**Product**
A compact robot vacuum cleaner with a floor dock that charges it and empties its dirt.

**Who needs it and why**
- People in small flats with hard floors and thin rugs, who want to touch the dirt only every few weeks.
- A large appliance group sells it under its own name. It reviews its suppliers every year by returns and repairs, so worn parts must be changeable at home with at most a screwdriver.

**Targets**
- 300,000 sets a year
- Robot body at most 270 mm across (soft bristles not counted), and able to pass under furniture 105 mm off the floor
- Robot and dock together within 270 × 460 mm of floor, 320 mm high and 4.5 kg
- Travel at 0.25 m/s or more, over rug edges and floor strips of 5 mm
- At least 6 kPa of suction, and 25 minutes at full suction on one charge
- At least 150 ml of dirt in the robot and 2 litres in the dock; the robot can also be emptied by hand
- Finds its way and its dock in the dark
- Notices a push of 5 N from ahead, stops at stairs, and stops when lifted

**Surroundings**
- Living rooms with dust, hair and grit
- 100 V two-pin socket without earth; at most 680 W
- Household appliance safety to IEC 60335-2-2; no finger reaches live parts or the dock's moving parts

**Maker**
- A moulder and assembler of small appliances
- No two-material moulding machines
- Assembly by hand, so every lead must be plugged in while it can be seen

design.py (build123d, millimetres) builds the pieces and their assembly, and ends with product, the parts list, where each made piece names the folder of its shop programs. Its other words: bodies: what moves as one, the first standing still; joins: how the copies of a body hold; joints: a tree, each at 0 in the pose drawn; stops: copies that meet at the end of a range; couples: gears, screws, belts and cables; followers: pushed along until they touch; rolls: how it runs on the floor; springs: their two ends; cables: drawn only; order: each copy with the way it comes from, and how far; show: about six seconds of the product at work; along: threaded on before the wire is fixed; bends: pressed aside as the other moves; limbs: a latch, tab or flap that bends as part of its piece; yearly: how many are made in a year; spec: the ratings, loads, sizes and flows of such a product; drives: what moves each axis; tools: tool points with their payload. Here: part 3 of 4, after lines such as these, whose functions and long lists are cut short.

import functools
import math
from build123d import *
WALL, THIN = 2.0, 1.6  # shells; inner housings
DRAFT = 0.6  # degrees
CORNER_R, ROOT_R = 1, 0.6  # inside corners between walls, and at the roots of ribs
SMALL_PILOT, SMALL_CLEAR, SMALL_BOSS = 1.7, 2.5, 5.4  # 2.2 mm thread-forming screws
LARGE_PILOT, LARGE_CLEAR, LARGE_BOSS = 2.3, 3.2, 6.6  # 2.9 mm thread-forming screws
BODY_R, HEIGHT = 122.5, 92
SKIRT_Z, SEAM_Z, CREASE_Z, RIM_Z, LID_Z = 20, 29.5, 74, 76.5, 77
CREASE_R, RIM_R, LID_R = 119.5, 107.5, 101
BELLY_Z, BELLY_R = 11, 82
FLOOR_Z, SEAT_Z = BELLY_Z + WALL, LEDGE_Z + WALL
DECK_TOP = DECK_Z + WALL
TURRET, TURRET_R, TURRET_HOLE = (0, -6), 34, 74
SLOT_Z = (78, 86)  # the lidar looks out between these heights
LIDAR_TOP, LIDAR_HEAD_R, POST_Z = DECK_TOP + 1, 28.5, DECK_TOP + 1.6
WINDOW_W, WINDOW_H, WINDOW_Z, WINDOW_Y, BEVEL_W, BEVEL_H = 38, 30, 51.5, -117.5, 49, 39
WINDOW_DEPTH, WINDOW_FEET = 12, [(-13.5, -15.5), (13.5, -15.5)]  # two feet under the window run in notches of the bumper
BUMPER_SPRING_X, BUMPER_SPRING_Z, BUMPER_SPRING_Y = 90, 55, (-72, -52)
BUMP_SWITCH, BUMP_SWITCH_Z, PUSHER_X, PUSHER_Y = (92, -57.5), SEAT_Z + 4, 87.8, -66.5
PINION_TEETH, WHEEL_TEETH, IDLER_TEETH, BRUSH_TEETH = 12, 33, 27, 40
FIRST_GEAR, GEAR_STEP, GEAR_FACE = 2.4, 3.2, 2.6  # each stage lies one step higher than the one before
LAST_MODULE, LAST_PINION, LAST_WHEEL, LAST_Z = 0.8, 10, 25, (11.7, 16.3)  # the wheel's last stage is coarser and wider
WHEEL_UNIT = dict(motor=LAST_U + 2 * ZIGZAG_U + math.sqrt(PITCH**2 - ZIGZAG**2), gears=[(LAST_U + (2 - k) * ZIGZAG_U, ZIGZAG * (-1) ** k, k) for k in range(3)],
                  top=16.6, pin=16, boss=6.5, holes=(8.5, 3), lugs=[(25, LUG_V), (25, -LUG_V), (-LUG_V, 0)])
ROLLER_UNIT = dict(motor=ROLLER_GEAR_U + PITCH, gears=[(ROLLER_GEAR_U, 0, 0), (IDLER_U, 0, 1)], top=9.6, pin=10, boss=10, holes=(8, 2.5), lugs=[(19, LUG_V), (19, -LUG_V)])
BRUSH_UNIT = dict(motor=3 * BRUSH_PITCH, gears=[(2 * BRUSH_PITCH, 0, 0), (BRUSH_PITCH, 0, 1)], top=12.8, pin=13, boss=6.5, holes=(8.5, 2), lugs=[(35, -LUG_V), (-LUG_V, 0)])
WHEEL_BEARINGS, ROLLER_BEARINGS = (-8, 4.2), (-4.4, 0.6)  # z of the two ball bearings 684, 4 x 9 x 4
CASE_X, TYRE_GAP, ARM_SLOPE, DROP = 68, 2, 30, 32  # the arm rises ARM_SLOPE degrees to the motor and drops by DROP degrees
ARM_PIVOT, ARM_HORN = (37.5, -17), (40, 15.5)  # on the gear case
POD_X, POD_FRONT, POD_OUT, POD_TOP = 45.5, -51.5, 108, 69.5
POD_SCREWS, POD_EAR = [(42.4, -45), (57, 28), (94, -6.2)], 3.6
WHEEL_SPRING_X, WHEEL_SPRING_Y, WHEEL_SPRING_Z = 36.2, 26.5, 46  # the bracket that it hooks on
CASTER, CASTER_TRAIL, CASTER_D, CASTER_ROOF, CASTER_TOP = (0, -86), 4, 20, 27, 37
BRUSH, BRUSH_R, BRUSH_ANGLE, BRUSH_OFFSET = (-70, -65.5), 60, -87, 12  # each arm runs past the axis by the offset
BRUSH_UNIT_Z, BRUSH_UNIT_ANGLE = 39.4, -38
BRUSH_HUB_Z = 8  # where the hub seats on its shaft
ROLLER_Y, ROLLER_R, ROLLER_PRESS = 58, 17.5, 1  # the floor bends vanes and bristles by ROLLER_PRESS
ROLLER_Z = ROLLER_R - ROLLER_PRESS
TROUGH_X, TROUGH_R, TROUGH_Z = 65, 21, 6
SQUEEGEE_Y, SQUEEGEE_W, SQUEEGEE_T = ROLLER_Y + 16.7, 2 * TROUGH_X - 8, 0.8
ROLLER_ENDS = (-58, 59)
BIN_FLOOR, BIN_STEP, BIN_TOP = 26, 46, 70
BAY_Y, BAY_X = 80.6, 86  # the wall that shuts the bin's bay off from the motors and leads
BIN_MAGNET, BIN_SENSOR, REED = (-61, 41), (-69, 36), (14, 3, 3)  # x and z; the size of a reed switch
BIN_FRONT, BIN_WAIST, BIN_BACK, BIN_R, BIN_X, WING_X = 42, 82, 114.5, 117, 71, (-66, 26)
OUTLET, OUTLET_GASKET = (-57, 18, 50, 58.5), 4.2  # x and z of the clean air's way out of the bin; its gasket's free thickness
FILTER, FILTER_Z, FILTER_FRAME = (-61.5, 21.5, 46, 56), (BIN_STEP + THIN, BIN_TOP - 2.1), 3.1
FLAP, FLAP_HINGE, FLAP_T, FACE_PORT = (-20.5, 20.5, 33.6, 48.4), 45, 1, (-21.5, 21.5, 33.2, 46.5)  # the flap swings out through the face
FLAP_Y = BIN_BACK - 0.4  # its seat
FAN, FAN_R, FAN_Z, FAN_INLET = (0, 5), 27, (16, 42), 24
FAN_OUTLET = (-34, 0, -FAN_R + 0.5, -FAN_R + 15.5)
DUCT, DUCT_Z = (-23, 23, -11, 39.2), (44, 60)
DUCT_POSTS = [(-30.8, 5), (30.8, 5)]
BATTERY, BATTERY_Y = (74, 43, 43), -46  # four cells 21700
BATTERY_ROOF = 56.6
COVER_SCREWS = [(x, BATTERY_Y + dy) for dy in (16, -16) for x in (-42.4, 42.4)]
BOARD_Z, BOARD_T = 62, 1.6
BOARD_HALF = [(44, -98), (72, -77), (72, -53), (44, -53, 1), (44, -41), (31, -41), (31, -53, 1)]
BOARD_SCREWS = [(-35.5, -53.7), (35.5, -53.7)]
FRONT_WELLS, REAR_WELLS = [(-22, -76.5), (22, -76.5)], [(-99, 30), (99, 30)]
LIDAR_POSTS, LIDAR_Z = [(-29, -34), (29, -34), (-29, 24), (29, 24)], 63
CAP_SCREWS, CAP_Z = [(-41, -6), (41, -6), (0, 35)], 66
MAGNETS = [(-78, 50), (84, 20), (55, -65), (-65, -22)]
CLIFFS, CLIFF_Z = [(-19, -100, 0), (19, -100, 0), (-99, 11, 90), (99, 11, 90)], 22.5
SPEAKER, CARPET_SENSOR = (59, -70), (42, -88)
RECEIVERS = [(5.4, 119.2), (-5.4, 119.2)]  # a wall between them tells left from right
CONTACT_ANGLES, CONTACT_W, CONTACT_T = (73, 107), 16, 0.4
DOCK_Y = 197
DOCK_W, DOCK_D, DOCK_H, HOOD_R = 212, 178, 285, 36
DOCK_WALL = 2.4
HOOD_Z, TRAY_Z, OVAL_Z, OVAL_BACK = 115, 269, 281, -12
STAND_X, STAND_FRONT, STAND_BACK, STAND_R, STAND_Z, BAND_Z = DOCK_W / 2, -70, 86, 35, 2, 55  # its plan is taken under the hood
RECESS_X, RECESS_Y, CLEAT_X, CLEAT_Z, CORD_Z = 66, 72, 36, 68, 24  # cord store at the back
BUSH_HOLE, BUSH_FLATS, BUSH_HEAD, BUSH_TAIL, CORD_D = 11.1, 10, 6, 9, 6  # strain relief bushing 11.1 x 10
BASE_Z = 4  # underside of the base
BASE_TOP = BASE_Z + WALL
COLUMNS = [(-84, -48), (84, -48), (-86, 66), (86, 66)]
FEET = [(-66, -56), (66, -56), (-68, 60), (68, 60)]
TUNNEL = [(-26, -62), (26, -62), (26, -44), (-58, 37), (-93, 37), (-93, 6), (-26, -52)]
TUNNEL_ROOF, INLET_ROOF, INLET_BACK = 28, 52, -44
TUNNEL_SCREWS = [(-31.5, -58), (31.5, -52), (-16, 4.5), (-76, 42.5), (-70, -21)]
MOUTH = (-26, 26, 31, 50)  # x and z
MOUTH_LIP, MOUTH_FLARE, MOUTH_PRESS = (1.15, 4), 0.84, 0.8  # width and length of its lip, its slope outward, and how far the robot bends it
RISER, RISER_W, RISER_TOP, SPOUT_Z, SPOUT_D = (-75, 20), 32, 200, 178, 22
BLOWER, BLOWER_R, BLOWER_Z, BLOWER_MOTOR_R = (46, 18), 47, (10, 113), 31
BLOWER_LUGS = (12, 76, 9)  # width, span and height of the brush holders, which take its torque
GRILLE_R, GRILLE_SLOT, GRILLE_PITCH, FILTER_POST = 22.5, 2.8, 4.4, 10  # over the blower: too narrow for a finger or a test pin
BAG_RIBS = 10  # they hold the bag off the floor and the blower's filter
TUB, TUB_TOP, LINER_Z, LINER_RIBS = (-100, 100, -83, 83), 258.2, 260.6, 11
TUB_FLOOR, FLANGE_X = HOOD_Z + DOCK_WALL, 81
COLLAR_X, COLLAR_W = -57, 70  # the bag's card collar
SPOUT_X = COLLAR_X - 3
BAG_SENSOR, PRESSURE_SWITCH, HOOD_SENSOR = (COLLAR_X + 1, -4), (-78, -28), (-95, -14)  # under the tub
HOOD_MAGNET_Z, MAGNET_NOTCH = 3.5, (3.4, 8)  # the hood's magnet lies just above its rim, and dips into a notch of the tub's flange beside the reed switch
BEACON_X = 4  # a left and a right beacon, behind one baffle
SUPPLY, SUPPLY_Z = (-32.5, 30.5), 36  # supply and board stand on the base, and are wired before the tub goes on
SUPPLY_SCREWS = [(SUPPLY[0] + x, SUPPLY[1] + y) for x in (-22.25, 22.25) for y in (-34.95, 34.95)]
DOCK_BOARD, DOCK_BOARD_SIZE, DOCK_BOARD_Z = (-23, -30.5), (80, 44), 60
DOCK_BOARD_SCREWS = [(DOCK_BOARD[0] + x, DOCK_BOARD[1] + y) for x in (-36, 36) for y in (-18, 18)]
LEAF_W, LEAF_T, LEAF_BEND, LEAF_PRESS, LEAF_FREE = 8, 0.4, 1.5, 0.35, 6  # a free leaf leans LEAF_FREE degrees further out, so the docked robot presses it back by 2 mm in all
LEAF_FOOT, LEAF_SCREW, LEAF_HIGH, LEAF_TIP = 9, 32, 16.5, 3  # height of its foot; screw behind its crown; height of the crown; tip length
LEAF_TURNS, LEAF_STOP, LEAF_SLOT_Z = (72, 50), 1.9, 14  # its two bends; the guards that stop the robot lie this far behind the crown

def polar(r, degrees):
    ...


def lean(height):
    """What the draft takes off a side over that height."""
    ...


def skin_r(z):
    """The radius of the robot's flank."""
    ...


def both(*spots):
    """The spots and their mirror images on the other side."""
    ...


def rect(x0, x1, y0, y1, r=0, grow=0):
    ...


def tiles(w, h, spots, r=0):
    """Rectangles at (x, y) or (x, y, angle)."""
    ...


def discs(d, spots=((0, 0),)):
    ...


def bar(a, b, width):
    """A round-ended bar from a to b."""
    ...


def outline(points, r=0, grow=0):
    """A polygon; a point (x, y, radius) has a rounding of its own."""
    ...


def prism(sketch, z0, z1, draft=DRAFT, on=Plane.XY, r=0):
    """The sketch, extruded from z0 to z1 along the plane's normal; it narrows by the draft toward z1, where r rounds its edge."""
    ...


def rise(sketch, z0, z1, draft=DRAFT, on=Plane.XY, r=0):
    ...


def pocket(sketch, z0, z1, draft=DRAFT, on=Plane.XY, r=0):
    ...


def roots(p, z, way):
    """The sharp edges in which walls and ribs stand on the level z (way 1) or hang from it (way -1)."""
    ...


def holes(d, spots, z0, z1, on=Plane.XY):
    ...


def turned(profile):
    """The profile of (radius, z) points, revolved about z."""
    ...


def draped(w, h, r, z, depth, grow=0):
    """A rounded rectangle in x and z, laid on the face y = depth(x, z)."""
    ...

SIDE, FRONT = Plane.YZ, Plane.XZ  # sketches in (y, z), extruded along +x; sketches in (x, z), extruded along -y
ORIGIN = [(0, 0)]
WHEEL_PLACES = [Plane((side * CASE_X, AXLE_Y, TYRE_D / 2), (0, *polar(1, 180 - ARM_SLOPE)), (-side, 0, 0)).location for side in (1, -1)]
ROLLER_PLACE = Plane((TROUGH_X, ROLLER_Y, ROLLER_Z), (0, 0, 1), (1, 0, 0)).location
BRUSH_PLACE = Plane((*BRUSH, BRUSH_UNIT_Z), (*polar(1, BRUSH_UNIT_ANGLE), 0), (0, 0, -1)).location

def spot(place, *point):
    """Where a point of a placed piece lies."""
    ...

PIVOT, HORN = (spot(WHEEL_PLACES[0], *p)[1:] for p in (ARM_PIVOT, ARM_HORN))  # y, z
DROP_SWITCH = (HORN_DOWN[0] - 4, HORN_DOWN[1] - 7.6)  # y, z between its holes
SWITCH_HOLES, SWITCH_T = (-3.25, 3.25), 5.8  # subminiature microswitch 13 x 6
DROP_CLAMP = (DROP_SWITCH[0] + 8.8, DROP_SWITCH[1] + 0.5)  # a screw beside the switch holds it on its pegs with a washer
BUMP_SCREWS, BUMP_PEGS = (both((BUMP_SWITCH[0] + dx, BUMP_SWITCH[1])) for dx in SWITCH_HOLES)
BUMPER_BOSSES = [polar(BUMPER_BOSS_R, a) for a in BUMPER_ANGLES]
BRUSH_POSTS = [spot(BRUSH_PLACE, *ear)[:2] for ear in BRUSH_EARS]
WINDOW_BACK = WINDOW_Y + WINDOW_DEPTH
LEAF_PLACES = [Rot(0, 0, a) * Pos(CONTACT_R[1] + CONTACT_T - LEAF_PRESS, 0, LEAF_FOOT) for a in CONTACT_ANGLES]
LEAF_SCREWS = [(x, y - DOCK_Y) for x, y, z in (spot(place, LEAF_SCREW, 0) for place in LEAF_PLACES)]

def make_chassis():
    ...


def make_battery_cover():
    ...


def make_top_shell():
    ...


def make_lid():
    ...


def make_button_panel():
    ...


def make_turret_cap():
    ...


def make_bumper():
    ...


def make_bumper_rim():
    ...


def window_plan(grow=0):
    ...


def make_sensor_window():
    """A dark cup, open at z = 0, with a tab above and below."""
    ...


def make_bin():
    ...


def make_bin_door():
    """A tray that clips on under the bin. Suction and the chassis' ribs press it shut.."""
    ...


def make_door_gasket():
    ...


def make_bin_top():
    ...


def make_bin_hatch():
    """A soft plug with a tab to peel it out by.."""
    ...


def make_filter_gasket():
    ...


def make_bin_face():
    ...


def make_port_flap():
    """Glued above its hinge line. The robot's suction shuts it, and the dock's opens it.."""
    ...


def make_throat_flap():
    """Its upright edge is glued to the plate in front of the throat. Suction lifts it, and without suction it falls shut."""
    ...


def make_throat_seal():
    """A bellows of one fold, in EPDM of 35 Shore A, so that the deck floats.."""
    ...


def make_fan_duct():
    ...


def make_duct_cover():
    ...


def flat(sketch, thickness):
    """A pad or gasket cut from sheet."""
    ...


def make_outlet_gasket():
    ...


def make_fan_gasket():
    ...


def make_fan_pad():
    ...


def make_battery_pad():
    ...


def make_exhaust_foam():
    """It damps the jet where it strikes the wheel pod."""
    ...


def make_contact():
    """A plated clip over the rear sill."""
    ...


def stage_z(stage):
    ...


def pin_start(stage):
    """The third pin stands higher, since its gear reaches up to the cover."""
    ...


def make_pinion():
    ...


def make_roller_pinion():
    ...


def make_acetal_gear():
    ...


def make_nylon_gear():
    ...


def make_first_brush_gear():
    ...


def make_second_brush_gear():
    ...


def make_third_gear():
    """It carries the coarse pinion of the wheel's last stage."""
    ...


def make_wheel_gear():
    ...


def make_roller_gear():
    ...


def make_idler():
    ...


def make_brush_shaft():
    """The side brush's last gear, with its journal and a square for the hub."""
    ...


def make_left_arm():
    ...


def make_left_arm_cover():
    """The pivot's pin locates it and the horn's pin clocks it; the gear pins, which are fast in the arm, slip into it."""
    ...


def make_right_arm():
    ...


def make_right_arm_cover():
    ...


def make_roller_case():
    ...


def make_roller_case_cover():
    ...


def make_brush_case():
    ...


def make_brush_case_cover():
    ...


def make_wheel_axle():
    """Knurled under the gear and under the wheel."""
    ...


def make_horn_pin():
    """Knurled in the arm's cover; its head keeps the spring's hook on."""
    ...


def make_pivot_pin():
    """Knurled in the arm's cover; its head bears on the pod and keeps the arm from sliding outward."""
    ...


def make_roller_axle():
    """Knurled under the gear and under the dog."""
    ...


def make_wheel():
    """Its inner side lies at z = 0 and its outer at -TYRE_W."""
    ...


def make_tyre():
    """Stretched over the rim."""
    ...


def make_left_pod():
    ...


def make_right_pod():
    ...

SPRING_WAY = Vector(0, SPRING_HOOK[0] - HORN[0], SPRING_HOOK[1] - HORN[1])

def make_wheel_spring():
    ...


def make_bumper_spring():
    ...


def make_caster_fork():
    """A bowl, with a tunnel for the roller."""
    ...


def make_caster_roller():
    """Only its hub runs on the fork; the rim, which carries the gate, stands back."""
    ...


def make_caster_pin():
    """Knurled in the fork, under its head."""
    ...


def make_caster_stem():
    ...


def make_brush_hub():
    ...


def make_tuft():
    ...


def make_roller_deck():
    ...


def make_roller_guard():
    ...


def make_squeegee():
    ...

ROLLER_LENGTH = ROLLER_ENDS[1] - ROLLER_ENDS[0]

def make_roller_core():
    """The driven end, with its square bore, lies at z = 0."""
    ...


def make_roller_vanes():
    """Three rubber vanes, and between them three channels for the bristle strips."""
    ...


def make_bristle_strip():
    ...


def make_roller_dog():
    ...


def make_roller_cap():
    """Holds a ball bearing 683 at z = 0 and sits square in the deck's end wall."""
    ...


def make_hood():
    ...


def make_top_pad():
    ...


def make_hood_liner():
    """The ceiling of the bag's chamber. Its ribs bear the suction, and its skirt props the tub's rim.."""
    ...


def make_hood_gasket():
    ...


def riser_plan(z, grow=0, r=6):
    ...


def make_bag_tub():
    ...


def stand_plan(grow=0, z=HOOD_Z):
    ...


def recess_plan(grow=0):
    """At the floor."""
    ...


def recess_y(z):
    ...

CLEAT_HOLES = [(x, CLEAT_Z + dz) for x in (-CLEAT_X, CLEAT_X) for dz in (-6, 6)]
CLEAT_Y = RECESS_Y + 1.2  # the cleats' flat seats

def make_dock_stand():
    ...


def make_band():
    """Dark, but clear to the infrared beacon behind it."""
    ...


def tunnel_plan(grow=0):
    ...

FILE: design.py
def make_dock_base():
    inlet = lambda grow: rect(TUNNEL[0][0], TUNNEL[1][0], TUNNEL[0][1], INLET_BACK, 3, grow)
    with BuildPart() as p:
        plate = (stand_plan(-DOCK_WALL - 0.3, STAND_Z) - recess_plan(DOCK_WALL + 0.3)).face()
        plate = plate.fillet_2d(CORNER_R, plate.vertices().group_by(Axis.Y)[-1].sort_by(lambda v: abs(v.X))[:2])
        rise(plate & rect(plate.bounding_box().min.X + 0.3, 120, -120, 120), BASE_Z, BASE_TOP, 0)  # the edge with the gate stands back; the corners locate it
        rise(tunnel_plan(WALL), BASE_TOP, TUNNEL_ROOF)
        rise(discs(13, COLUMNS), BASE_TOP, HOOD_Z)
        rise(discs(2 * BLOWER_MOTOR_R + 5, [BLOWER]), BASE_TOP, BLOWER_Z[0] + 12)
        rise(tiles(BLOWER_LUGS[0] + 5, BLOWER_LUGS[1] + 5, [BLOWER]), BASE_TOP, BLOWER_Z[0] + 12)
        fillet(roots(p, BASE_TOP, 1), CORNER_R)
        # each leaf lies in a trough, between two guards that stop the robot and keep toes off it
        horn = lambda w, aside=0: tiles(17 - LEAF_STOP, w, [(x, y - DOCK_Y, a) for place, a in zip(LEAF_PLACES, CONTACT_ANGLES) for x, y, z in [spot(place, (17 + LEAF_STOP) / 2, aside)]])
        rise(horn(LEAF_W + 5.2), BASE_Z, BASE_TOP, 0)
        for way in (1, -1):
            guards = prism(horn(1.8, way * (LEAF_W / 2 + 1.7)), BASE_TOP, SEAM_Z)
            add(guards - prism(rect(-60, 60, STAND_FRONT + 0.2, 0), SEAM_Z, LEAF_SLOT_Z - 0.4))
        rise(inlet(WALL + 0.4), BASE_TOP, INLET_ROOF)
        rise(riser_plan(TUNNEL_ROOF, -WALL - 0.1), TUNNEL_ROOF, TUNNEL_ROOF + 5)
        rise(discs(LARGE_BOSS, SUPPLY_SCREWS[::2]) + discs(LARGE_BOSS + 0.8, SUPPLY_SCREWS[1::2]), BASE_TOP, SUPPLY_Z)
        rise(discs(LARGE_BOSS + 1.4, DOCK_BOARD_SCREWS), BASE_TOP, DOCK_BOARD_Z)
        baffle_y = TUNNEL[0][1] - 1.6  # its edges lie on the beacons' axes, so that each lights only its own side
        rise(rect(-BEACON_X, BEACON_X, baffle_y, baffle_y + THIN) + rect(-0.8, 0.8, baffle_y, DOCK_BOARD[1] - DOCK_BOARD_SIZE[1] / 2 - 0.5), INLET_ROOF, DOCK_BOARD_Z + 10)
        rise(discs(SMALL_BOSS, TUNNEL_SCREWS), BASE_TOP, BASE_TOP + 6)
        rise(discs(SMALL_BOSS + 1, LEAF_SCREWS), BASE_TOP, LEAF_FOOT)
        rise(discs(SMALL_BOSS, LEAF_SCREWS), BASE_Z, LEAF_FOOT - 7.8)
        rise(tiles(8, THIN, [(x + dx, y + dy, a) for (x, y), a in zip(LEAF_SCREWS, CONTACT_ANGLES) for way in (90, -90) for dx, dy in [polar(LEAF_W / 2 + 0.95, a + way)]]), BASE_TOP, LEAF_FOOT + 1.5)
        rise(discs(14, FEET), BASE_Z, 3)
        for room in (discs(2 * BLOWER_MOTOR_R + 1, [BLOWER]), tiles(BLOWER_LUGS[0] + 0.8, BLOWER_LUGS[1] + 1, [BLOWER])):
            pocket(room, BLOWER_Z[0] + 12, BASE_TOP, r=CORNER_R)
        pocket(tunnel_plan(), BASE_Z, TUNNEL_ROOF - WALL, r=CORNER_R)
        pocket(tunnel_plan(2.9), BASE_Z, BASE_Z + 0.8, 0)  # seat of the gasket
        pocket(inlet(0.4), BASE_Z, INLET_ROOF - WALL, r=CORNER_R)
        pocket(riser_plan(TUNNEL_ROOF, -WALL - 1.7), TUNNEL_ROOF - 3, TUNNEL_ROOF + 5)
        pocket(discs(9, COLUMNS), BASE_Z, HOOD_Z - 9, r=CORNER_R)
        holes(LARGE_PILOT, COLUMNS, HOOD_Z - 10, HOOD_Z)
        pocket(discs(4.6, DOCK_BOARD_SCREWS), BASE_Z, INLET_ROOF - WALL - 0.5)
        holes(LARGE_PILOT, DOCK_BOARD_SCREWS, DOCK_BOARD_Z - 8.6, DOCK_BOARD_Z)
        pocket(discs(4.2, SUPPLY_SCREWS[1::2]), BASE_Z, SUPPLY_Z - 10.5)
        holes(LARGE_PILOT, SUPPLY_SCREWS, SUPPLY_Z - 8.6, SUPPLY_Z)
        holes(SMALL_PILOT, TUNNEL_SCREWS, BASE_Z, BASE_TOP + 4.6)
        holes(SMALL_PILOT, LEAF_SCREWS, LEAF_FOOT - 6.7, LEAF_FOOT)
        pocket(rect(*MOUTH, 5, -1.52), -TUNNEL[0][1] - 2, -TUNNEL[0][1] + 4, 0, FRONT)
    return p.part


def make_tunnel_cover():
    with BuildPart() as p:
        rise(tunnel_plan(4) + discs(7, TUNNEL_SCREWS), BASE_Z - THIN, BASE_Z, 0)
        rise(tunnel_plan(-0.3) - tunnel_plan(-1.5), BASE_Z, BASE_Z + 2, 0)
        holes(SMALL_CLEAR, TUNNEL_SCREWS, 0, BASE_Z)
    return p.part


def make_tunnel_gasket():
    return flat(tunnel_plan(2.8) - tunnel_plan(0.3), 1.2)


def make_riser():
    with BuildPart() as p:
        rise(riser_plan(TUNNEL_ROOF), TUNNEL_ROOF, RISER_TOP)
        rise(discs(SPOUT_D + 5, [(RISER[1], SPOUT_Z)]), SPOUT_X - 4, SPOUT_X, 0, SIDE)
        pocket(riser_plan(TUNNEL_ROOF, -WALL), TUNNEL_ROOF, RISER_TOP - WALL, r=CORNER_R)
        holes(SPOUT_D, [(RISER[1], SPOUT_Z)], RISER[0] + 6, RISER[0] + RISER_W, SIDE)
    return p.part


def docked_robot(grow):
    return Pos(0, -DOCK_Y) * turned([(0, SKIRT_Z), (skin_r(SKIRT_Z) + grow, SKIRT_Z), (CREASE_R + grow, CREASE_Z), (0, CREASE_Z)])


def make_mouth():
    """The soft rim that meets the robot's emptying port with a thin, flared lip, in EPDM of 35 Shore A."""
    wall_y, (thick, long) = TUNNEL[0][1] - WALL - 0.3, MOUTH_LIP
    x0, x1, z0, z1 = MOUTH
    skin = lambda out: lambda x, z: math.sqrt((skin_r(z) - MOUTH_PRESS + out) ** 2 - x * x) - DOCK_Y

    def trumpet(grow, back):
        wide = grow + MOUTH_FLARE * (long + 1)
        return Solid.make_loft([draped(x1 - x0, z1 - z0, 5, (z0 + z1) / 2, depth, g) for g, depth in ((grow, lambda x, z: back), (grow, skin(long)), (wide, skin(-1)), (wide, lambda x, z: 105 - DOCK_Y))], ruled=True)

    with BuildPart() as p:
        rise(rect(*MOUTH, 5), -wall_y, DOCK_Y - BIN_BACK, 0, FRONT)
        rise(rect(*MOUTH, 5, -1.2), -wall_y, -wall_y - 3, 0, FRONT)
        add(docked_robot(long + 0.6 - MOUTH_PRESS), mode=Mode.SUBTRACT)
        add(trumpet(thick - 3, wall_y))
        add(trumpet(-3, wall_y + 4), mode=Mode.SUBTRACT)
        add(docked_robot(-MOUTH_PRESS), mode=Mode.SUBTRACT)
    return p.part


def make_cleat():
    """A winding tab on its stem."""
    high, screws = STAND_BACK - CLEAT_Y - 1.5, [(0, z - CLEAT_Z) for x, z in CLEAT_HOLES[:2]]
    with BuildPart() as p:
        rise(tiles(28, 54, ORIGIN, 7), high - WALL, high, 0)
        rise(discs(LARGE_BOSS + 0.4, screws) + tiles(WALL, 12, ORIGIN), high - WALL, 0)
        pocket(discs(LARGE_PILOT + 0.05, screws), 0, high - WALL)
    return p.part


LEAF_RISER = (LEAF_HIGH - LEAF_BEND - LEAF_T) / math.sin(math.radians(LEAF_TURNS[0]))  # the straight between its bends
LEAF_KNEE = LEAF_BEND + LEAF_T + polar(LEAF_RISER, LEAF_TURNS[0])[0]  # where its foot begins


def make_leaf():
    """A sprung charging contact: its crown lies at x = 0 and its foot on z = 0. The long foot is the spring: 0.6 N and 50 MPa for each mm.."""
    outer, (knee, crown) = LEAF_BEND + LEAF_T, LEAF_TURNS
    step = lambda point, length, angle: tuple(a + b for a, b in zip(point, polar(length, angle)))

    def face(r):
        corner = lambda centre, start, turn: (*step(centre, r / math.cos(math.radians(turn / 2)), start - turn / 2), r)
        tip = step(step((outer, LEAF_HIGH), r, 270 - knee - crown), LEAF_TIP, 180 - knee - crown)
        return [(LEAF_SCREW + 4, outer - r), corner((LEAF_KNEE, outer), 270, knee), corner((outer, LEAF_HIGH), 270 - knee, crown), tip]

    with BuildPart() as p:
        rise(outline(face(outer) + face(LEAF_BEND)[::-1]), -LEAF_W / 2, LEAF_W / 2, 0, FRONT)
        holes(SMALL_CLEAR, [(LEAF_SCREW, 0)], 0, LEAF_T)
    return p.part


def make_blower_gasket():
    return flat(discs(70) - discs(46), 3)


def make_blower_pad():
    return flat(discs(2 * BLOWER_MOTOR_R - 2) - discs(30), 5)


def make_blower_filter():
    return flat(discs(61.6) - discs(FILTER_POST - 0.4), 4)


def make_spout_gasket():
    """The collar slides on over its bevel, and squeezes it by 1.2 mm.."""
    r = SPOUT_D / 2
    return turned([(r, 0), (r + 5.5, 0), (r + 5.5, 2), (r + 3, 4.2), (r, 4.2)])


def make_riser_gasket():
    return flat(riser_plan(HOOD_Z + 4, 2.25) - riser_plan(HOOD_Z + 4, -0.95), 3)


# ======== Circuit boards
def make_main_board():
    with BuildPart() as p:
        rise(outline(BOARD_HALF + [(-x, *rest) for x, *rest in BOARD_HALF[::-1]]), 0, BOARD_T, 0)
        holes(SMALL_CLEAR, BOARD_SCREWS, 0, BOARD_T)
        holes(LARGE_CLEAR, FRONT_WELLS, 0, BOARD_T)
    return p.part


def make_dock_board():
    with BuildPart() as p:
        rise(tiles(*DOCK_BOARD_SIZE, ORIGIN), 0, BOARD_T, 0)
        holes(LARGE_CLEAR, [(x - DOCK_BOARD[0], y - DOCK_BOARD[1]) for x, y in DOCK_BOARD_SCREWS], 0, BOARD_T)
    return p.part


# ======== Bought parts, to their outer sizes
def tapping_screw(d, length):
    head, high = 1.9 * d, 0.83 * d
    return turned([(0, -length), (0.1 * d, -length), (d / 2, 0.8 * d - length), (d / 2, 0), (head / 2, 0), (head / 2, 0.58 * high), (head / 3, high), (0, high)])


def pan_screw(d, length):
    head, high = {2: (4, 1.6), 2.5: (5, 2.1), 3: (5.6, 2.4)}[d]
    return turned([(0, -length), (d / 2, -length), (d / 2, 0), (head / 2, 0), (head / 2, 0.58 * high), (head / 3, high), (0, high)])


def dowel(d, length):
    return turned([(0, 0), (0.4 * d, 0), (d / 2, 0.1 * d), (d / 2, length - 0.1 * d), (0.4 * d, length), (0, length)])


def ring(bore, outer, width):
    return flat(discs(outer) - discs(bore), width)


def make_clip():
    return flat(discs(7.3) - discs(3.2) - rect(0, 5, -1.35, 1.35), 0.6)


def motor_can(unit, d, length, shaft):
    """A brushed motor: its front on z = 0, two tapped holes across y, two terminals behind."""
    spread, thread = unit["holes"]
    with BuildPart() as p:
        add(turned([(shaft / 2 + 0.03, 1.5), (unit["boss"] / 2, 1.5), (unit["boss"] / 2, 0), (d / 2, 0, 0.8), (d / 2, -length), (shaft / 2 + 0.03, -length)]))
        rise(tiles(0.5, 2.4, both((d / 2 - 4, 0))), -length, -length - 2, 0)
        holes(thread, [(0, -spread), (0, spread)], -4, 0)
    return p.part


def motor_shaft(shaft, length):
    return turned([(0, -length), (shaft / 2, -length), (shaft / 2, stage_z(0) + GEAR_FACE + 0.3), (0, stage_z(0) + GEAR_FACE + 0.3)])


WHEEL_MOTOR, ROLLER_MOTOR, BRUSH_MOTOR = (24.4, 30.8, 2), (27.7, 32.6, 2.3), (24.4, 18.5, 2)  # can, length, shaft of the sizes 370, 365 and 310


def make_wheel_motor():
    with BuildPart() as p:
        add(motor_can(WHEEL_UNIT, *WHEEL_MOTOR))
        rise(discs(20) - discs(5), -WHEEL_MOTOR[1], -WHEEL_MOTOR[1] - THIN, 0)  # the encoder's Hall board
    return p.part


def make_wheel_motor_shaft():
    with BuildPart() as p:
        add(motor_shaft(WHEEL_MOTOR[2], WHEEL_MOTOR[1] + 3))
        rise(discs(12), -WHEEL_MOTOR[1] - 2.6, -WHEEL_MOTOR[1] - 5, 0)  # the encoder's magnet
    return p.part


def make_fan():
    high = FAN_Z[1] - FAN_Z[0]
    with BuildPart() as p:
        rise(discs(2 * FAN_R), 0, high, 0)
        rise(rect(*FAN_OUTLET), 5, high - 2, 0)
        pocket(discs(2 * FAN_R - 3), 8, high - THIN, 0)
        pocket(rect(FAN_OUTLET[0] - 1, 0, FAN_OUTLET[2] + 1.5, FAN_OUTLET[3] - 1.5), 8, high - 4, 0)
        holes(FAN_INLET, ORIGIN, 8, high)
        holes(3.06, ORIGIN, 1, 8)
    return p.part


def impeller(r, z0, z1, shaft, shaft_end):
    with BuildPart() as p:
        rise(discs(2 * r), z0, z0 + 1, 0)
        rise(tiles(0.55 * r, 0.8, [(*polar(0.68 * r, a), a + 35) for a in range(0, 360, 40)]), z0 + 1, z1, 0)
        rise(discs(shaft), shaft_end, z0 + 4, 0)
    return p.part


def make_fan_impeller():
    return impeller(22, 8.5, 23, 3, 1.1)


def make_blower():
    """Through-flow blower: impeller housing on top, with vents under it, and the motor's frame below."""
    high = BLOWER_Z[1] - BLOWER_Z[0]
    with BuildPart() as p:
        add(turned([(4.03, 2), (0, 2), (0, 0), (BLOWER_MOTOR_R, 0), (BLOWER_MOTOR_R, high - 34), (BLOWER_R, high - 30), (BLOWER_R, high, 4), (18, high), (18, high - 1.5), (BLOWER_R - 2, high - 1.5, 2), (BLOWER_R - 2, high - 22), (4.03, high - 22)]))
        holes(9, [polar(39, a) for a in range(0, 360, 30)], high - 36, high - 21)
        rise(tiles(BLOWER_LUGS[0], BLOWER_LUGS[1], ORIGIN) - discs(20), 0, BLOWER_LUGS[2], 0)
    return p.part


def make_blower_impeller():
    high = BLOWER_Z[1] - BLOWER_Z[0]
    return impeller(41, high - 18, high - 4, 8, 2.1)


def make_lidar_base():
    ears = [(x - TURRET[0], y - TURRET[1]) for x, y in LIDAR_POSTS]
    with BuildPart() as p:
        rise(discs(63), LIDAR_Z, LIDAR_TOP, 0)
        for ear in ears:
            rise(bar((0, 0), ear, 6.4), LIDAR_Z, LIDAR_Z + WALL, 0)
        holes(SMALL_CLEAR, ears, LIDAR_Z, LIDAR_Z + WALL)
        holes(20.06, ORIGIN, LIDAR_Z + 2, LIDAR_TOP)
    return p.part


def make_lidar_head():
    with BuildPart() as p:
        add(turned([(0, LIDAR_Z + 2.1), (10, LIDAR_Z + 2.1), (10, LIDAR_TOP + 0.4), (LIDAR_HEAD_R, LIDAR_TOP + 0.4), (LIDAR_HEAD_R, HEIGHT - 3.5, 1.5), (0, HEIGHT - 3.5)]))
        holes(6, both((8, sum(SLOT_Z) / 2)), -24, -35, FRONT)  # laser and lens
    return p.part


def make_switch_case():
    with BuildPart() as p:
        rise(rect(-6.4, 6.4, -1.5, 5, 0.4), 0, SWITCH_T, 0)
        rise(tiles(0.5, 3.5, [(x, -3.25) for x in (-5.08, 0, 5.08)]), 2.3, 3.5, 0)
        holes(2.1, [(x, 0) for x in SWITCH_HOLES], 0, SWITCH_T)
        holes(1.3, [SWITCH_HINGE], 1.2, 4.6)
    return p.part


SWITCH_HINGE = (-5.4, 5.3)


def make_switch_lever():
    with BuildPart() as p:
        rise(discs(1.2, [SWITCH_HINGE]) + tiles(10.8, 0.3, [(SWITCH_HINGE[0] + polar(5.4, 12.5)[0], SWITCH_HINGE[1] + polar(5.4, 12.5)[1], 12.5)]), 1.3, 4.5, 0)
    return p.part


def make_battery():
    with BuildPart() as p:
        rise(tiles(*BATTERY[1:], ORIGIN, 10.5), -BATTERY[0] / 2, BATTERY[0] / 2, 0, SIDE)
    return p.part


def make_front_sensor():
    with BuildPart() as p:
        rise(window_plan(-0.6), -1, 0, 0)
        rise(window_plan(-WALL - 0.15), 0, 2, 0)
        rise(window_plan(-4), 2, WINDOW_DEPTH - 4, 0)
        rise(discs(7, [(0, -2)]) + discs(4, both((9, 4))), WINDOW_DEPTH - 4, WINDOW_DEPTH - 2.5, 0)
    return p.part


def make_speaker():
    return turned([(0, 1.2), (8.4, 0.4), (8.4, 0), (10, 0), (10, 1), (7.3, 2), (5, 2), (5, 4), (0, 4)])


def make_filter():
    x0, x1, y0, y1 = FILTER
    z0, z1 = FILTER_Z
    with BuildPart() as p:
        rise(rect(x0, x1, y0, y1), z0, z1, 0)
        for y, start in ((y0, 0), (y1, 1.2)):  # pleats
            pocket(tiles(0.9, 18, [(x0 + 3.7 + start + 2.4 * k, y) for k in range(32)]), z0 + FILTER_FRAME, z1 - FILTER_FRAME, 0)
    return p.part


def make_bag():
    """Nonwoven bag on its card collar."""
    z, centre = TUB_FLOOR, [(RISER[1], SPOUT_Z)]
    track = Plane((COLLAR_X, *centre[0]), (0, 1, 0), (1, 0, -lean(1)))  # the collar leans on the drafted lips
    with BuildPart() as p:
        for wall, mode in ((0, Mode.ADD), (1.2, Mode.SUBTRACT)):
            with BuildPart(mode=mode) as skin:
                rise(rect(-76, 76, z + BAG_RIBS, LINER_Z - LINER_RIBS - 0.5, 22, -wall), COLLAR_X + 8 + wall, 93 - wall, 0, SIDE)
                fillet(skin.edges().filter_by(Plane.YZ), 14 - wall)
        rise(discs(44, centre), COLLAR_X + 1, COLLAR_X + 9, 0, SIDE)
        rise(rect(-COLLAR_W / 2, COLLAR_W / 2, z - SPOUT_Z, 45, 4), 0, 2, 0, track)
        holes(SPOUT_D + 1, centre, COLLAR_X - 1, COLLAR_X + 11, SIDE)
    return p.part


def make_supply():
    with BuildPart() as p:
        rise(tiles(50.8, 76.2, ORIGIN), 0, BOARD_T, 0)
        rise(tiles(24, 22, ORIGIN, 2), BOARD_T, 24, 0)
        rise(discs(13, [(8, 22)]) + discs(9, both((8, -21))), BOARD_T, 21, 0)
        rise(tiles(14, 6, [(0, 34), (0, -34)]), BOARD_T, 11, 0)
        holes(LARGE_CLEAR, [(x - SUPPLY[0], y - SUPPLY[1]) for x, y in SUPPLY_SCREWS], 0, BOARD_T)
    return p.part


def make_bag_sensor():
    """A light barrier whose slot takes the edge of the bag's collar; its flange lies under z = 0."""
    with BuildPart() as p:
        rise(tiles(16, 8, ORIGIN), -2, 0, 0)
        rise(tiles(12, 6, ORIGIN), 0, 10, 0)
        pocket(tiles(3.4, 8, ORIGIN), DOCK_WALL - 0.2, 10, 0)
    return p.part


def make_pressure_switch():
    return turned([(0, -9), (8, -9), (8, 0), (2, 0), (2, 6), (0.8, 6), (0.8, -2), (0, -2)])


def make_cord_bush():
    r = BUSH_HOLE / 2
    with BuildPart() as p:
        add(turned([(0, 0), (r - 0.1, 0), (r - 0.1, -DOCK_WALL - 0.15), (r + 0.5, -DOCK_WALL - 0.15), (r - 0.9, -BUSH_TAIL), (0, -BUSH_TAIL)]) & prism(tiles(20, BUSH_FLATS - 0.2, ORIGIN), -BUSH_TAIL, 0, 0))
        rise(discs(14.1) & tiles(20, 12.4, ORIGIN), 0, BUSH_HEAD, 0)
        holes(CORD_D, ORIGIN, -BUSH_TAIL, BUSH_HEAD)
    return p.part


PLUG_W = 23


def make_plug():
    """NEMA 1-15P: two flat blades, 12.7 apart."""
    with BuildPart() as p:
        rise(discs(10, [(0, PLUG_W / 2)]), 15, 0, 4, SIDE)
        rise(rect(15, 35, -7, 7, 2), 0, PLUG_W, 0)
        rise(tiles(6.35, 1.52, [(0, PLUG_W / 2 + dz) for dz in (-6.35, 6.35)]), 35, 51.7, 0, SIDE)
    return p.part


# ======== Where the copies lie
UP, FLIP = Location(), Rot(180, 0, 0)
TO_X, TO_MINUS_X, TO_Y, TO_MINUS_Y = (Plane(origin=(0, 0, 0), x_dir=x, z_dir=z).location for x, z in (((0, 1, 0), (1, 0, 0)), ((0, 1, 0), (-1, 0, 0)), ((1, 0, 0), (0, 1, 0)), ((1, 0, 0), (0, -1, 0))))
DOCK = Pos(0, DOCK_Y, 0)
SIDES = (1, -1)
CASTER_AXLE = (0, CASTER[1] + CASTER_TRAIL, CASTER_D / 2)
ROLLER = Pos(ROLLER_ENDS[1], ROLLER_Y, ROLLER_Z) * TO_MINUS_X
ROLLER_CAP = Pos(ROLLER_ENDS[0] - 0.9, ROLLER_Y, ROLLER_Z) * TO_MINUS_X
BRUSH_HUB = Pos(*BRUSH) * Rot(0, 0, BRUSH_ANGLE)
WINDOW = Pos(0, WINDOW_BACK, WINDOW_Z) * TO_MINUS_Y
SWITCH_PLACES = [  # under the two horns, then behind the bumper
    Pos(POD_X - SWITCH_T, *DROP_SWITCH) * TO_X, Pos(-POD_X, *DROP_SWITCH) * TO_X,
    Pos(*BUMP_SWITCH, BUMP_SWITCH_Z) * Rot(0, 0, 180), Pos(-BUMP_SWITCH[0], BUMP_SWITCH[1], BUMP_SWITCH_Z + SWITCH_T) * FLIP]
SPRING_PLACES = [Plane(Vector(side * WHEEL_SPRING_X, *HORN) + SPRING_WAY.normalized() * 1.5, z_dir=SPRING_WAY).location for side in SIDES]
FILTER_SEAT = Pos(0, BIN_FRONT + THIN + lean(BIN_TOP), 0) * Rot(DRAFT, 0, 0)
DROP_CLAMPS = [Pos(side * (POD_X - SWITCH_T), *DROP_CLAMP) * turn for side, turn in zip(SIDES, (TO_MINUS_X, TO_X))]
SPOUT = Pos(SPOUT_X, RISER[1], SPOUT_Z) * TO_X
SUPPLY_PLACE, DOCK_BOARD_PLACE = DOCK * Pos(*SUPPLY, SUPPLY_Z) * Rot(0, 0, 180), DOCK * Pos(*DOCK_BOARD, DOCK_BOARD_Z) * Rot(0, 0, 180)
# on drafted walls
EXHAUST_FOAM = Pos(-POD_X, FAN[1] - FAN_R + 8, SEAT_Z) * Rot(0, -DRAFT, 0) * Pos(0, 0, 5.2) * TO_X
BIN_MAGNET_PLACE = Pos(BIN_MAGNET[0], BIN_WAIST + 0.8 - lean(BIN_MAGNET[1] - BIN_FLOOR + 1), BIN_MAGNET[1]) * Rot(DRAFT, 0, 0) * TO_MINUS_Y
BIN_SENSOR_PLACE = Pos(BIN_SENSOR[0], BAY_Y - 1 + lean(BIN_SENSOR[1] - SKIRT_Z), BIN_SENSOR[1]) * Rot(-DRAFT, 0, 0) * TO_MINUS_Y * Rot(0, 0, 90)
HOOD_MAGNET = Pos(DOCK_WALL - DOCK_W / 2, HOOD_SENSOR[1], HOOD_Z) * Rot(0, DRAFT, 0) * Pos(-0.4, 0, HOOD_MAGNET_Z) * TO_X  # in the hood
BAG_SENSOR_PLACE, PRESSURE_SWITCH_PLACE, HOOD_SENSOR_PLACE = (DOCK * Pos(*xy, HOOD_Z) for xy in (BAG_SENSOR, PRESSURE_SWITCH, HOOD_SENSOR))
CORD_BUSH, MAINS_PLUG = DOCK * Pos(0, recess_y(CORD_Z + 6.2), CORD_Z) * TO_Y, DOCK * Pos(-42, STAND_BACK + 12.5, 0) * Rot(0, 0, 180)


def at(spots, z, turn=UP):
    return [Pos(x, y, z) * turn for x, y in spots]


def on_arms(*spots):
    """Places (x, y, z) or (x, y, z, angle) on both wheel arms; the right arm mirrors the left."""
    return [place * Pos(u, side * v, z) * Rot(0, 0, side * sum(turn)) for place, side in zip(WHEEL_PLACES, SIDES) for u, v, z, *turn in spots]


def motor_screws(unit):
    return [(unit["motor"], way * unit["holes"][0], THIN) for way in SIDES]


def gear_spot(unit, k):
    u, v, stage = unit["gears"][k]
    return u, v, stage_z(stage)


def wheel_gear_spots():
    """The four wheels from the motor to the axle, each turned into mesh with the pinion before it."""
    train = [(*pinion_spot(WHEEL_UNIT), 0)]
    for (u, v, z), ratio in [(gear_spot(WHEEL_UNIT, k), PINION_TEETH / WHEEL_TEETH) for k in range(3)] + [((0, 0, LAST_Z[0]), LAST_PINION / LAST_WHEEL)]:
        toward = math.degrees(math.atan2(train[-1][1] - v, train[-1][0] - u))
        train.append((u, v, z, toward - ratio * (train[-1][3] - toward)))
    return train[1:]


def pin_spots(unit):
    return [(u, v, pin_start(stage)) for u, v, stage in unit["gears"]]


def lug_spots(unit):
    return [(u, v, unit["top"] + THIN) for u, v in unit["lugs"]]


def pinion_spot(unit):
    return unit["motor"], 0, stage_z(0) - 0.3


def copies(shape, places):
    return [place * shape for place in places]


if __name__ == "__main__":
    short_screw, screw, long_screw, shell_screw = tapping_screw(2.2, 6.5), tapping_screw(2.2, 9.5), tapping_screw(2.2, 19), tapping_screw(2.9, 9.5)
    outer_684, inner_684, magnet = ring(6, 9, 4), ring(4, 5.6, 4), flat(discs(6), 1.5)
    motor_pinion, reed_switch = make_pinion(), flat(tiles(*REED[:2], ORIGIN), REED[2])
    first_gear, second_gear, third_gear, last_gear = wheel_gear_spots()
    bearing_places = on_arms(*[(0, 0, z) for z in WHEEL_BEARINGS]) + [ROLLER_PLACE * Pos(0, 0, z) for z in ROLLER_BEARINGS]
    assembly = Compound(children=[
        Location() * make_chassis(),  # Chassis-1
        Location() * make_top_shell(),  # Top shell-1
        Location() * make_lid(),  # Lid-1
        Location() * make_button_panel(),  # Button panel-1
        Pos(*TURRET) * make_turret_cap(),  # Turret cap-1
        Location() * make_bumper(),  # Bumper-1
        Location() * make_bumper_rim(),  # Bumper rim-1
        *copies(make_bumper_spring(), [Pos(side * BUMPER_SPRING_X, BUMPER_SPRING_Y[0], BUMPER_SPRING_Z) * TO_Y for side in SIDES]),  # Bumper spring
        *copies(screw, at(BUMPER_BOSSES, SKIRT_Z + WALL, FLIP)),  # Rim screw
        *copies(shell_screw, at(FRONT_WELLS, BOARD_Z - WALL, FLIP) + at(REAR_WELLS, BOARD_Z + BOARD_T - WALL, FLIP)),  # Shell screw
        *copies(short_screw, at(CAP_SCREWS, CAP_Z, FLIP)),  # Cap screw
        *copies(magnet, at(MAGNETS, DECK_TOP - 1.5)),  # Deck magnet
        *copies(magnet, at(MAGNETS, DECK_TOP)),  # Lid magnet
        WINDOW * make_sensor_window(),  # Sensor window-1
        WINDOW * make_front_sensor(),  # Front sensor-1
        # wheels
        Location() * make_left_pod(),  # Left pod-1
        Location() * make_right_pod(),  # Right pod-1
        *copies(screw, at(both(*POD_SCREWS), SEAT_Z + POD_EAR)),  # Pod screw
        WHEEL_PLACES[0] * make_left_arm(),  # Left arm-1
        WHEEL_PLACES[1] * make_right_arm(),  # Right arm-1
        WHEEL_PLACES[0] * make_left_arm_cover(),  # Left arm cover-1

        WHEEL_PLACES[1] * make_right_arm_cover(),  # Right arm cover-1
        *copies(short_screw, on_arms(*lug_spots(WHEEL_UNIT))),  # Arm screw
        *copies(make_pivot_pin(), on_arms((*ARM_PIVOT, 0))),  # Pivot pin
        *copies(make_horn_pin(), on_arms((*ARM_HORN, 0))),  # Horn pin
        *copies(make_wheel_spring(), SPRING_PLACES),  # Wheel spring
        *copies(make_wheel_motor(), on_arms((WHEEL_UNIT["motor"], 0, 0))),  # Wheel motor
        *copies(make_wheel_motor_shaft(), on_arms((WHEEL_UNIT["motor"], 0, 0))),  # Wheel motor shaft
        *copies(pan_screw(3, 5), on_arms(*motor_screws(WHEEL_UNIT))),  # Wheel motor screw
        *copies(motor_pinion, on_arms(pinion_spot(WHEEL_UNIT)) + [BRUSH_PLACE * Pos(pinion_spot(BRUSH_UNIT))]),  # Pinion
        *copies(dowel(2, WHEEL_UNIT["pin"]), on_arms(*pin_spots(WHEEL_UNIT))),  # Wheel gear pin
        *copies(make_nylon_gear(), on_arms(first_gear) + [ROLLER_PLACE * Pos(gear_spot(ROLLER_UNIT, 0))]),  # Nylon gear
        *copies(make_acetal_gear(), on_arms(second_gear)),  # Acetal gear
        *copies(make_third_gear(), on_arms(third_gear)),  # Third gear
        *copies(make_wheel_gear(), on_arms(last_gear)),  # Wheel gear
        *copies(make_wheel_axle(), WHEEL_PLACES),  # Wheel axle
        *copies(outer_684, bearing_places),  # Bearing outer
        *copies(inner_684, bearing_places),  # Bearing inner
        *copies(make_wheel(), on_arms((0, 0, -TYRE_GAP))),  # Wheel
        *copies(make_tyre(), on_arms((0, 0, -TYRE_GAP))),  # Tyre
        *copies(make_switch_case(), SWITCH_PLACES),  # Switch
        *copies(make_switch_lever(), SWITCH_PLACES),  # Switch lever
        *copies(ring(3.2, 7, 0.5), DROP_CLAMPS),  # Switch washer
        *copies(short_screw, [place * Pos(0, 0, 0.5) for place in DROP_CLAMPS]),  # Lift switch screw
        *copies(tapping_screw(2, 10), at(BUMP_SCREWS, BUMP_SWITCH_Z + SWITCH_T)),  # Bump switch screw
        # caster
        Pos(*CASTER) * make_caster_fork(),  # Caster fork-1
        Pos(*CASTER) * make_caster_stem(),  # Caster stem-1
        Pos(*CASTER, CASTER_TOP + 0.12) * make_clip(),  # Caster clip-1
        Pos(CASTER_AXLE) * TO_X * make_caster_roller(),  # Caster roller-1
        Pos(CASTER_AXLE) * TO_X * make_caster_pin(),  # Caster pin-1
        # side brush
        BRUSH_PLACE * make_brush_case(),  # Brush case-1
        BRUSH_PLACE * make_brush_case_cover(),  # Brush case cover-1
        *copies(short_screw, [BRUSH_PLACE * Pos(lug) for lug in lug_spots(BRUSH_UNIT)]),  # Brush case screw
        *copies(screw, at(BRUSH_POSTS, BRUSH_UNIT_Z)),  # Brush unit screw
        BRUSH_PLACE * Pos(BRUSH_UNIT["motor"], 0, 0) * motor_can(BRUSH_UNIT, *BRUSH_MOTOR),  # Brush motor-1
        BRUSH_PLACE * Pos(BRUSH_UNIT["motor"], 0, 0) * motor_shaft(BRUSH_MOTOR[2], BRUSH_MOTOR[1]),  # Brush motor shaft-1
        *copies(pan_screw(2, 4), [BRUSH_PLACE * Pos(s) for s in motor_screws(BRUSH_UNIT)]),  # Brush motor screw
        *copies(dowel(2, BRUSH_UNIT["pin"]), [BRUSH_PLACE * Pos(s) for s in pin_spots(BRUSH_UNIT)]),  # Brush gear pin
        BRUSH_PLACE * Pos(gear_spot(BRUSH_UNIT, 0)) * make_first_brush_gear(),  # First brush gear-1
        BRUSH_PLACE * Pos(gear_spot(BRUSH_UNIT, 1)) * make_second_brush_gear(),  # Second brush gear-1
        BRUSH_PLACE * make_brush_shaft(),  # Brush shaft-1
        BRUSH_HUB * make_brush_hub(),  # Brush hub-1
        *copies(make_tuft(), [BRUSH_HUB * Rot(0, 0, a) * Pos(0, BRUSH_OFFSET) for a in (0, 120, 240)]),  # Tuft
        Pos(*BRUSH, BRUSH_HUB_Z - 1.6) * FLIP * screw,  # Hub screw-1
        # roller
        Location() * make_roller_deck(),  # Roller deck-1
        Location() * make_roller_guard(),  # Roller guard-1
        Pos(0, SQUEEGEE_Y, (TROUGH_Z - WALL) / 2) * TO_Y * make_squeegee(),  # Squeegee-1
        Location() * make_throat_seal(),  # Throat seal-1
        ROLLER_PLACE * make_roller_case(),  # Roller case-1
        ROLLER_PLACE * make_roller_case_cover(),  # Roller case cover-1
        *copies(long_screw, [ROLLER_PLACE * Pos(lug) for lug in lug_spots(ROLLER_UNIT)]),  # Roller case screw
        ROLLER_PLACE * Pos(ROLLER_UNIT["motor"], 0, 0) * motor_can(ROLLER_UNIT, *ROLLER_MOTOR),  # Roller motor-1
        ROLLER_PLACE * Pos(ROLLER_UNIT["motor"], 0, 0) * motor_shaft(ROLLER_MOTOR[2], ROLLER_MOTOR[1]),  # Roller motor shaft-1
        *copies(pan_screw(2.5, 5), [ROLLER_PLACE * Pos(s) for s in motor_screws(ROLLER_UNIT)]),  # Roller motor screw
        ROLLER_PLACE * Pos(pinion_spot(ROLLER_UNIT)) * make_roller_pinion(),  # Roller pinion-1
        *copies(dowel(2, ROLLER_UNIT["pin"]), [ROLLER_PLACE * Pos(s) for s in pin_spots(ROLLER_UNIT)]),  # Roller gear pin
        ROLLER_PLACE * Pos(gear_spot(ROLLER_UNIT, 1)) * make_idler(),  # Idler-1
        ROLLER_PLACE * Pos(0, 0, stage_z(1)) * make_roller_gear(),  # Roller gear-1
        ROLLER_PLACE * make_roller_axle(),  # Roller axle-1
        ROLLER_PLACE * make_roller_dog(),  # Roller dog-1
        ROLLER * make_roller_core(),  # Roller core-1
        ROLLER * make_roller_vanes(),  # Roller vanes-1
        *copies(make_bristle_strip(), [ROLLER * Rot(0, 0, a) for a in (60, 180, 300)]),  # Bristle strip
        ROLLER * Pos(0, 0, ROLLER_LENGTH - 6) * dowel(3, 10),  # Roller pin-1
        ROLLER_CAP * make_roller_cap(),  # Roller cap-1
        ROLLER_CAP * ring(4.7, 7, 3),  # Cap bearing outer-1
        ROLLER_CAP * ring(3, 4.3, 3),  # Cap bearing inner-1
        # bin and fan
        Location() * make_bin(),  # Bin-1
        Location() * make_throat_flap(),  # Throat flap-1
        Location() * make_bin_top(),  # Bin top-1
        Location() * make_bin_hatch(),  # Bin hatch-1
        Location() * make_bin_door(),  # Bin door-1
        Pos(0, 0, BIN_FLOOR + THIN) * make_door_gasket(),  # Door gasket-1
        BIN_MAGNET_PLACE * magnet,  # Bin magnet-1
        BIN_SENSOR_PLACE * reed_switch,  # Bin sensor-1
        FILTER_SEAT * Pos(0, 3.2, 0) * TO_MINUS_Y * make_filter_gasket(),  # Filter gasket-1
        Location() * make_bin_face(),  # Bin face-1
        Pos(0, FLAP_Y + FLAP_T, 0) * TO_MINUS_Y * make_port_flap(),  # Port flap-1
        Location() * make_filter(),  # Filter-1
        Pos(*FAN, FAN_Z[0]) * make_fan(),  # Fan-1
        Pos(*FAN, FAN_Z[0]) * make_fan_impeller(),  # Fan impeller-1
        Pos(*FAN, FLOOR_Z) * make_fan_pad(),  # Fan pad-1
        Pos(*FAN, FAN_Z[1]) * make_fan_gasket(),  # Fan gasket-1
        Location() * make_fan_duct(),  # Fan duct-1
        Location() * make_duct_cover(),  # Duct cover-1
        *copies(screw, at(DUCT_POSTS, DUCT_Z[0] + WALL)),  # Duct screw
        Pos(0, DUCT[3] + OUTLET_GASKET, 0) * TO_MINUS_Y * make_outlet_gasket(),  # Outlet gasket-1
        EXHAUST_FOAM * make_exhaust_foam(),  # Exhaust foam-1
        # electrics
        Pos(0, BATTERY_Y, BELLY_Z + THIN + BATTERY[2] / 2) * make_battery(),  # Battery-1
        Pos(-12, BATTERY_Y, BATTERY_ROOF - 1.5) * make_battery_pad(),  # Battery pad-1
        Location() * make_battery_cover(),  # Battery cover-1
        *copies(short_screw, at(COVER_SCREWS, 13, FLIP)),  # Cover screw
        Pos(0, 0, BOARD_Z) * make_main_board(),  # Main board-1
        *copies(short_screw, at(BOARD_SCREWS, BOARD_Z + BOARD_T)),  # Board screw
        Pos(*TURRET) * make_lidar_base(),  # Lidar-1
        Pos(*TURRET) * make_lidar_head(),  # Lidar head-1
        *copies(short_screw, at(LIDAR_POSTS, LIDAR_Z + WALL)),  # Lidar screw
        *copies(flat(tiles(10.2, 5.8, ORIGIN), 7), [Pos(x, y, CLIFF_Z) * Rot(0, 0, a) for x, y, a in CLIFFS]),  # Cliff sensor
        Pos(*CARPET_SENSOR, SEAT_Z - 2) * flat(discs(14), 9),  # Carpet sensor-1
        Pos(*SPEAKER, SEAT_Z) * make_speaker(),  # Speaker-1
        *copies(flat(tiles(7, 4.5, ORIGIN, 0.5), 4.6), at(RECEIVERS, SEAT_Z)),  # Dock receiver
        *copies(make_contact(), [Rot(0, 0, a) for a in CONTACT_ANGLES]),  # Contact
        # dock
        DOCK * make_dock_base(),  # Dock base-1
        DOCK * make_dock_stand(),  # Dock stand-1
        DOCK * make_band(),  # Band-1
        DOCK * make_bag_tub(),  # Bag tub-1
        DOCK * make_hood(),  # Hood-1
        DOCK * make_top_pad(),  # Top pad-1
        DOCK * make_hood_liner(),  # Hood liner-1
        DOCK * Pos(0, 0, LINER_Z - 3.5) * make_hood_gasket(),  # Hood gasket-1
        DOCK * HOOD_MAGNET * magnet,  # Hood magnet-1
        HOOD_SENSOR_PLACE * FLIP * reed_switch,  # Hood sensor-1
        BAG_SENSOR_PLACE * make_bag_sensor(),  # Bag sensor-1
        PRESSURE_SWITCH_PLACE * make_pressure_switch(),  # Pressure switch-1
        *copies(shell_screw, [DOCK * place for place in at(COLUMNS, TUB_FLOOR)]),  # Tub screw
        DOCK * make_tunnel_cover(),  # Tunnel cover-1
        DOCK * Pos(0, 0, BASE_Z - 0.4) * make_tunnel_gasket(),  # Tunnel gasket-1
        *copies(short_screw, [DOCK * place for place in at(TUNNEL_SCREWS, BASE_Z - THIN, FLIP)]),  # Tunnel screw
        *copies(turned([(0, -3), (4.2, -3), (5, 0), (0, 0)]), [DOCK * place for place in at(FEET, 3)]),  # Foot
        DOCK * make_mouth(),  # Mouth-1
        DOCK * make_riser(),  # Riser-1
        DOCK * Pos(0, 0, TUB_FLOOR) * make_riser_gasket(),  # Riser gasket-1
        DOCK * SPOUT * make_spout_gasket(),  # Spout gasket-1
        DOCK * make_bag(),  # Bag-1
        DOCK * Pos(*BLOWER, BLOWER_Z[0]) * make_blower(),  # Blower-1
        DOCK * Pos(*BLOWER, BLOWER_Z[0]) * make_blower_impeller(),  # Blower impeller-1
        DOCK * Pos(*BLOWER, BASE_TOP) * make_blower_pad(),  # Blower pad-1
        DOCK * Pos(*BLOWER, HOOD_Z - 3) * make_blower_gasket(),  # Blower gasket-1
        DOCK * Pos(*BLOWER, TUB_FLOOR) * make_blower_filter(),  # Blower filter-1
        SUPPLY_PLACE * make_supply(),  # Supply-1
        DOCK_BOARD_PLACE * make_dock_board(),  # Dock board-1
        *copies(shell_screw, [DOCK * place for place in at(SUPPLY_SCREWS, SUPPLY_Z + BOARD_T) + at(DOCK_BOARD_SCREWS, DOCK_BOARD_Z + BOARD_T)]),  # Dock board screw
        *copies(make_leaf(), LEAF_PLACES),  # Contact leaf
        *copies(short_screw, [DOCK * place for place in at(LEAF_SCREWS, LEAF_FOOT + LEAF_T)]),  # Leaf screw
        *copies(make_cleat(), [DOCK * Pos(x, CLEAT_Y, CLEAT_Z) * TO_Y for x in (-CLEAT_X, CLEAT_X)]),  # Cleat
        *copies(shell_screw, [DOCK * Pos(x, recess_y(z) - DOCK_WALL, z) * TO_MINUS_Y for x, z in CLEAT_HOLES]),  # Cleat screw
        CORD_BUSH * make_cord_bush(),  # Cord bush-1
        MAINS_PLUG * make_plug(),  # Mains plug-1
    ])


# ======== The product
def each(name, *numbers):
    return [f"{name}-{n}" for n in numbers]


def upto(name, count):
    return each(name, *range(1, count + 1))


def one(*names):
    return [f"{name}-1" for name in names]


def made(material, finish, *names, **more):
    return {name: {"folder": name.lower().replace(" ", "_"), "material": material, "finish": finish, **more} for name in names}


def standard(size, *names):
    return {name: {"bought": size} for name in names}


def unit(name, material, finish, grams, **more):
    return {"bought": name, "material": material, "finish": finish, "grams": grams, **more}


def motor(name, rating, gear_unit, grams, shaft_grams):
    spread, thread = gear_unit["holes"]
    tapped = [{"male": False, "d": thread, "pitch": {2: 0.4, 2.5: 0.45, 3: 0.5}[thread], "from": [0, v, 0], "to": [0, v, -4]} for v in (-spread, spread)]
    return {name: unit(rating, "steel", "zinc steel", grams, threads=tapped), name + " shaft": unit(rating, "steel", "steel", shaft_grams)}


def way(place, x, y, z):
    """A direction of a placed piece."""
    return [round(a - b, 3) for a, b in zip(spot(place, x, y, z), spot(place, 0, 0, 0))]


def hinge(name, on, point, axis, **more):
    return {"name": name, "type": "hinge", "on": on, "moves": name, "at": list(point), "axis": list(axis), **more}


def lift_off(name, on, point, axis, travel, **more):
    return {"name": name, "type": "slide", "on": on, "moves": name, "at": list(point), "axis": list(axis), "range": [0, travel], "loose": True, **more}


def put(what, direction=None, travel=30, **more):
    what = [what] if isinstance(what, str) else what
    return {"put": what, **({"from": list(direction), "travel": travel} if direction else {}), **more}


def group(name, steps, direction, travel, **more):
    return [{"group": name, "steps": steps}, put("@" + name, direction, travel, **more)]


ABOVE, BELOW, AHEAD, BEHIND, LEFT, RIGHT = (0, 0, 1), (0, 0, -1), (0, -1, 0), (0, 1, 0), (1, 0, 0), (-1, 0, 0)
WHITE, BLACK, GREY = "#f3f3f1 plastic", "black plastic", "dark grey plastic"
SWITCH = "lever detector switch 12.8 x 5.8 with solder lugs, 30 V 0.1 A"
FAN_UNIT, LIDAR_UNIT, BLOWER_UNIT = "brushless suction fan motor with driver, 12 V 35 W, 7 kPa", "360 degree lidar with motor and encoder, 5 V 1.5 W", "double insulated (class II) through-flow vacuum blower motor 100 V 650 W with thermal cut-out"

pieces = {
    **made("ABS", WHITE, "Chassis", "Top shell", "Lid", "Button panel", "Turret cap", "Bumper", "Bumper rim", "Bin face", "Battery cover", "Hood", "Cleat"),
    **made("ABS", "#e9e9e7 plastic", "Top pad"),
    **made("ABS V0", WHITE, "Dock base", "Dock stand", "Bag tub"),
    **made("ABS", GREY, "Left pod", "Right pod", "Left arm", "Right arm", "Left arm cover", "Right arm cover", "Wheel", "Roller deck", "Roller guard",
           "Roller case", "Roller case cover", "Roller core", "Fan duct", "Duct cover", "Hood liner", "Riser"),
    **made("ABS", "clear", "Bin", "Bin top", "Bin door", "Tunnel cover"),
    **made("PC", "#111111 plastic", "Sensor window"),
    **made("PC V0", "#111111 plastic", "Band"),
    **made("acetal (POM)", "white plastic", "Pinion", "Roller pinion", "Acetal gear", "Wheel gear", "Second brush gear", "Idler", "Roller dog"),
    **made("acetal (POM)", BLACK, "Caster fork", "Roller cap", "Brush case", "Brush case cover"),
    **made("PA6", "#e8e0c8 plastic", "Nylon gear", "Third gear", "First brush gear", "Brush shaft", "Roller gear"),
    **made("PA6", BLACK, "Caster roller"),
    **made("TPU", "#1f7a3a plastic", "Brush hub"),
    **made("TPU", GREY, "Bin hatch"),
    **made("rubber NR", "black rubber", "Tyre"),
    **made("rubber EPDM", "dark grey rubber", "Roller vanes", "Squeegee", "Throat seal", "Throat flap", "Port flap", "Mouth"),
    **made("foam", "dark grey foam", "Battery pad", "Fan pad", "Fan gasket", "Outlet gasket", "Filter gasket", "Door gasket", "Exhaust foam", "Hood gasket", "Tunnel gasket", "Riser gasket", "Spout gasket", "Blower pad", "Blower gasket", "Blower filter"),
    **made("spring steel", "steel", "Wheel spring", "Bumper spring"),
    **made("cold-heading steel C10C", "steel", "Wheel axle", "Roller axle", "Caster stem", "Horn pin", "Pivot pin", "Caster pin"),
    **made("brass C260", "nickel", "Contact", flexible=True),
    **made("phosphor bronze", "nickel", "Contact leaf", flexible=True),
    **made("FR4", "green", "Main board", "Dock board"),
    **standard("TAPPING 2.2x6.5", "Cap screw", "Arm screw", "Brush case screw", "Cover screw", "Board screw", "Lidar screw", "Tunnel screw", "Leaf screw", "Lift switch screw"),
    **standard("TAPPING 2x10", "Bump switch screw"), **standard("ISO7089 M3", "Switch washer"),
    **standard("TAPPING 2.2x9.5", "Rim screw", "Pod screw", "Brush unit screw", "Hub screw", "Duct screw"),
    **standard("TAPPING 2.2x19", "Roller case screw"),
    **standard("TAPPING 2.9x9.5", "Shell screw", "Tub screw", "Dock board screw", "Cleat screw"),
    **standard("ISO7045 M3x5", "Wheel motor screw"), **standard("ISO7045 M2.5x5", "Roller motor screw"), **standard("ISO7045 M2x4", "Brush motor screw"),  # with locking patches
    **standard("ISO2338 3x10", "Roller pin"),
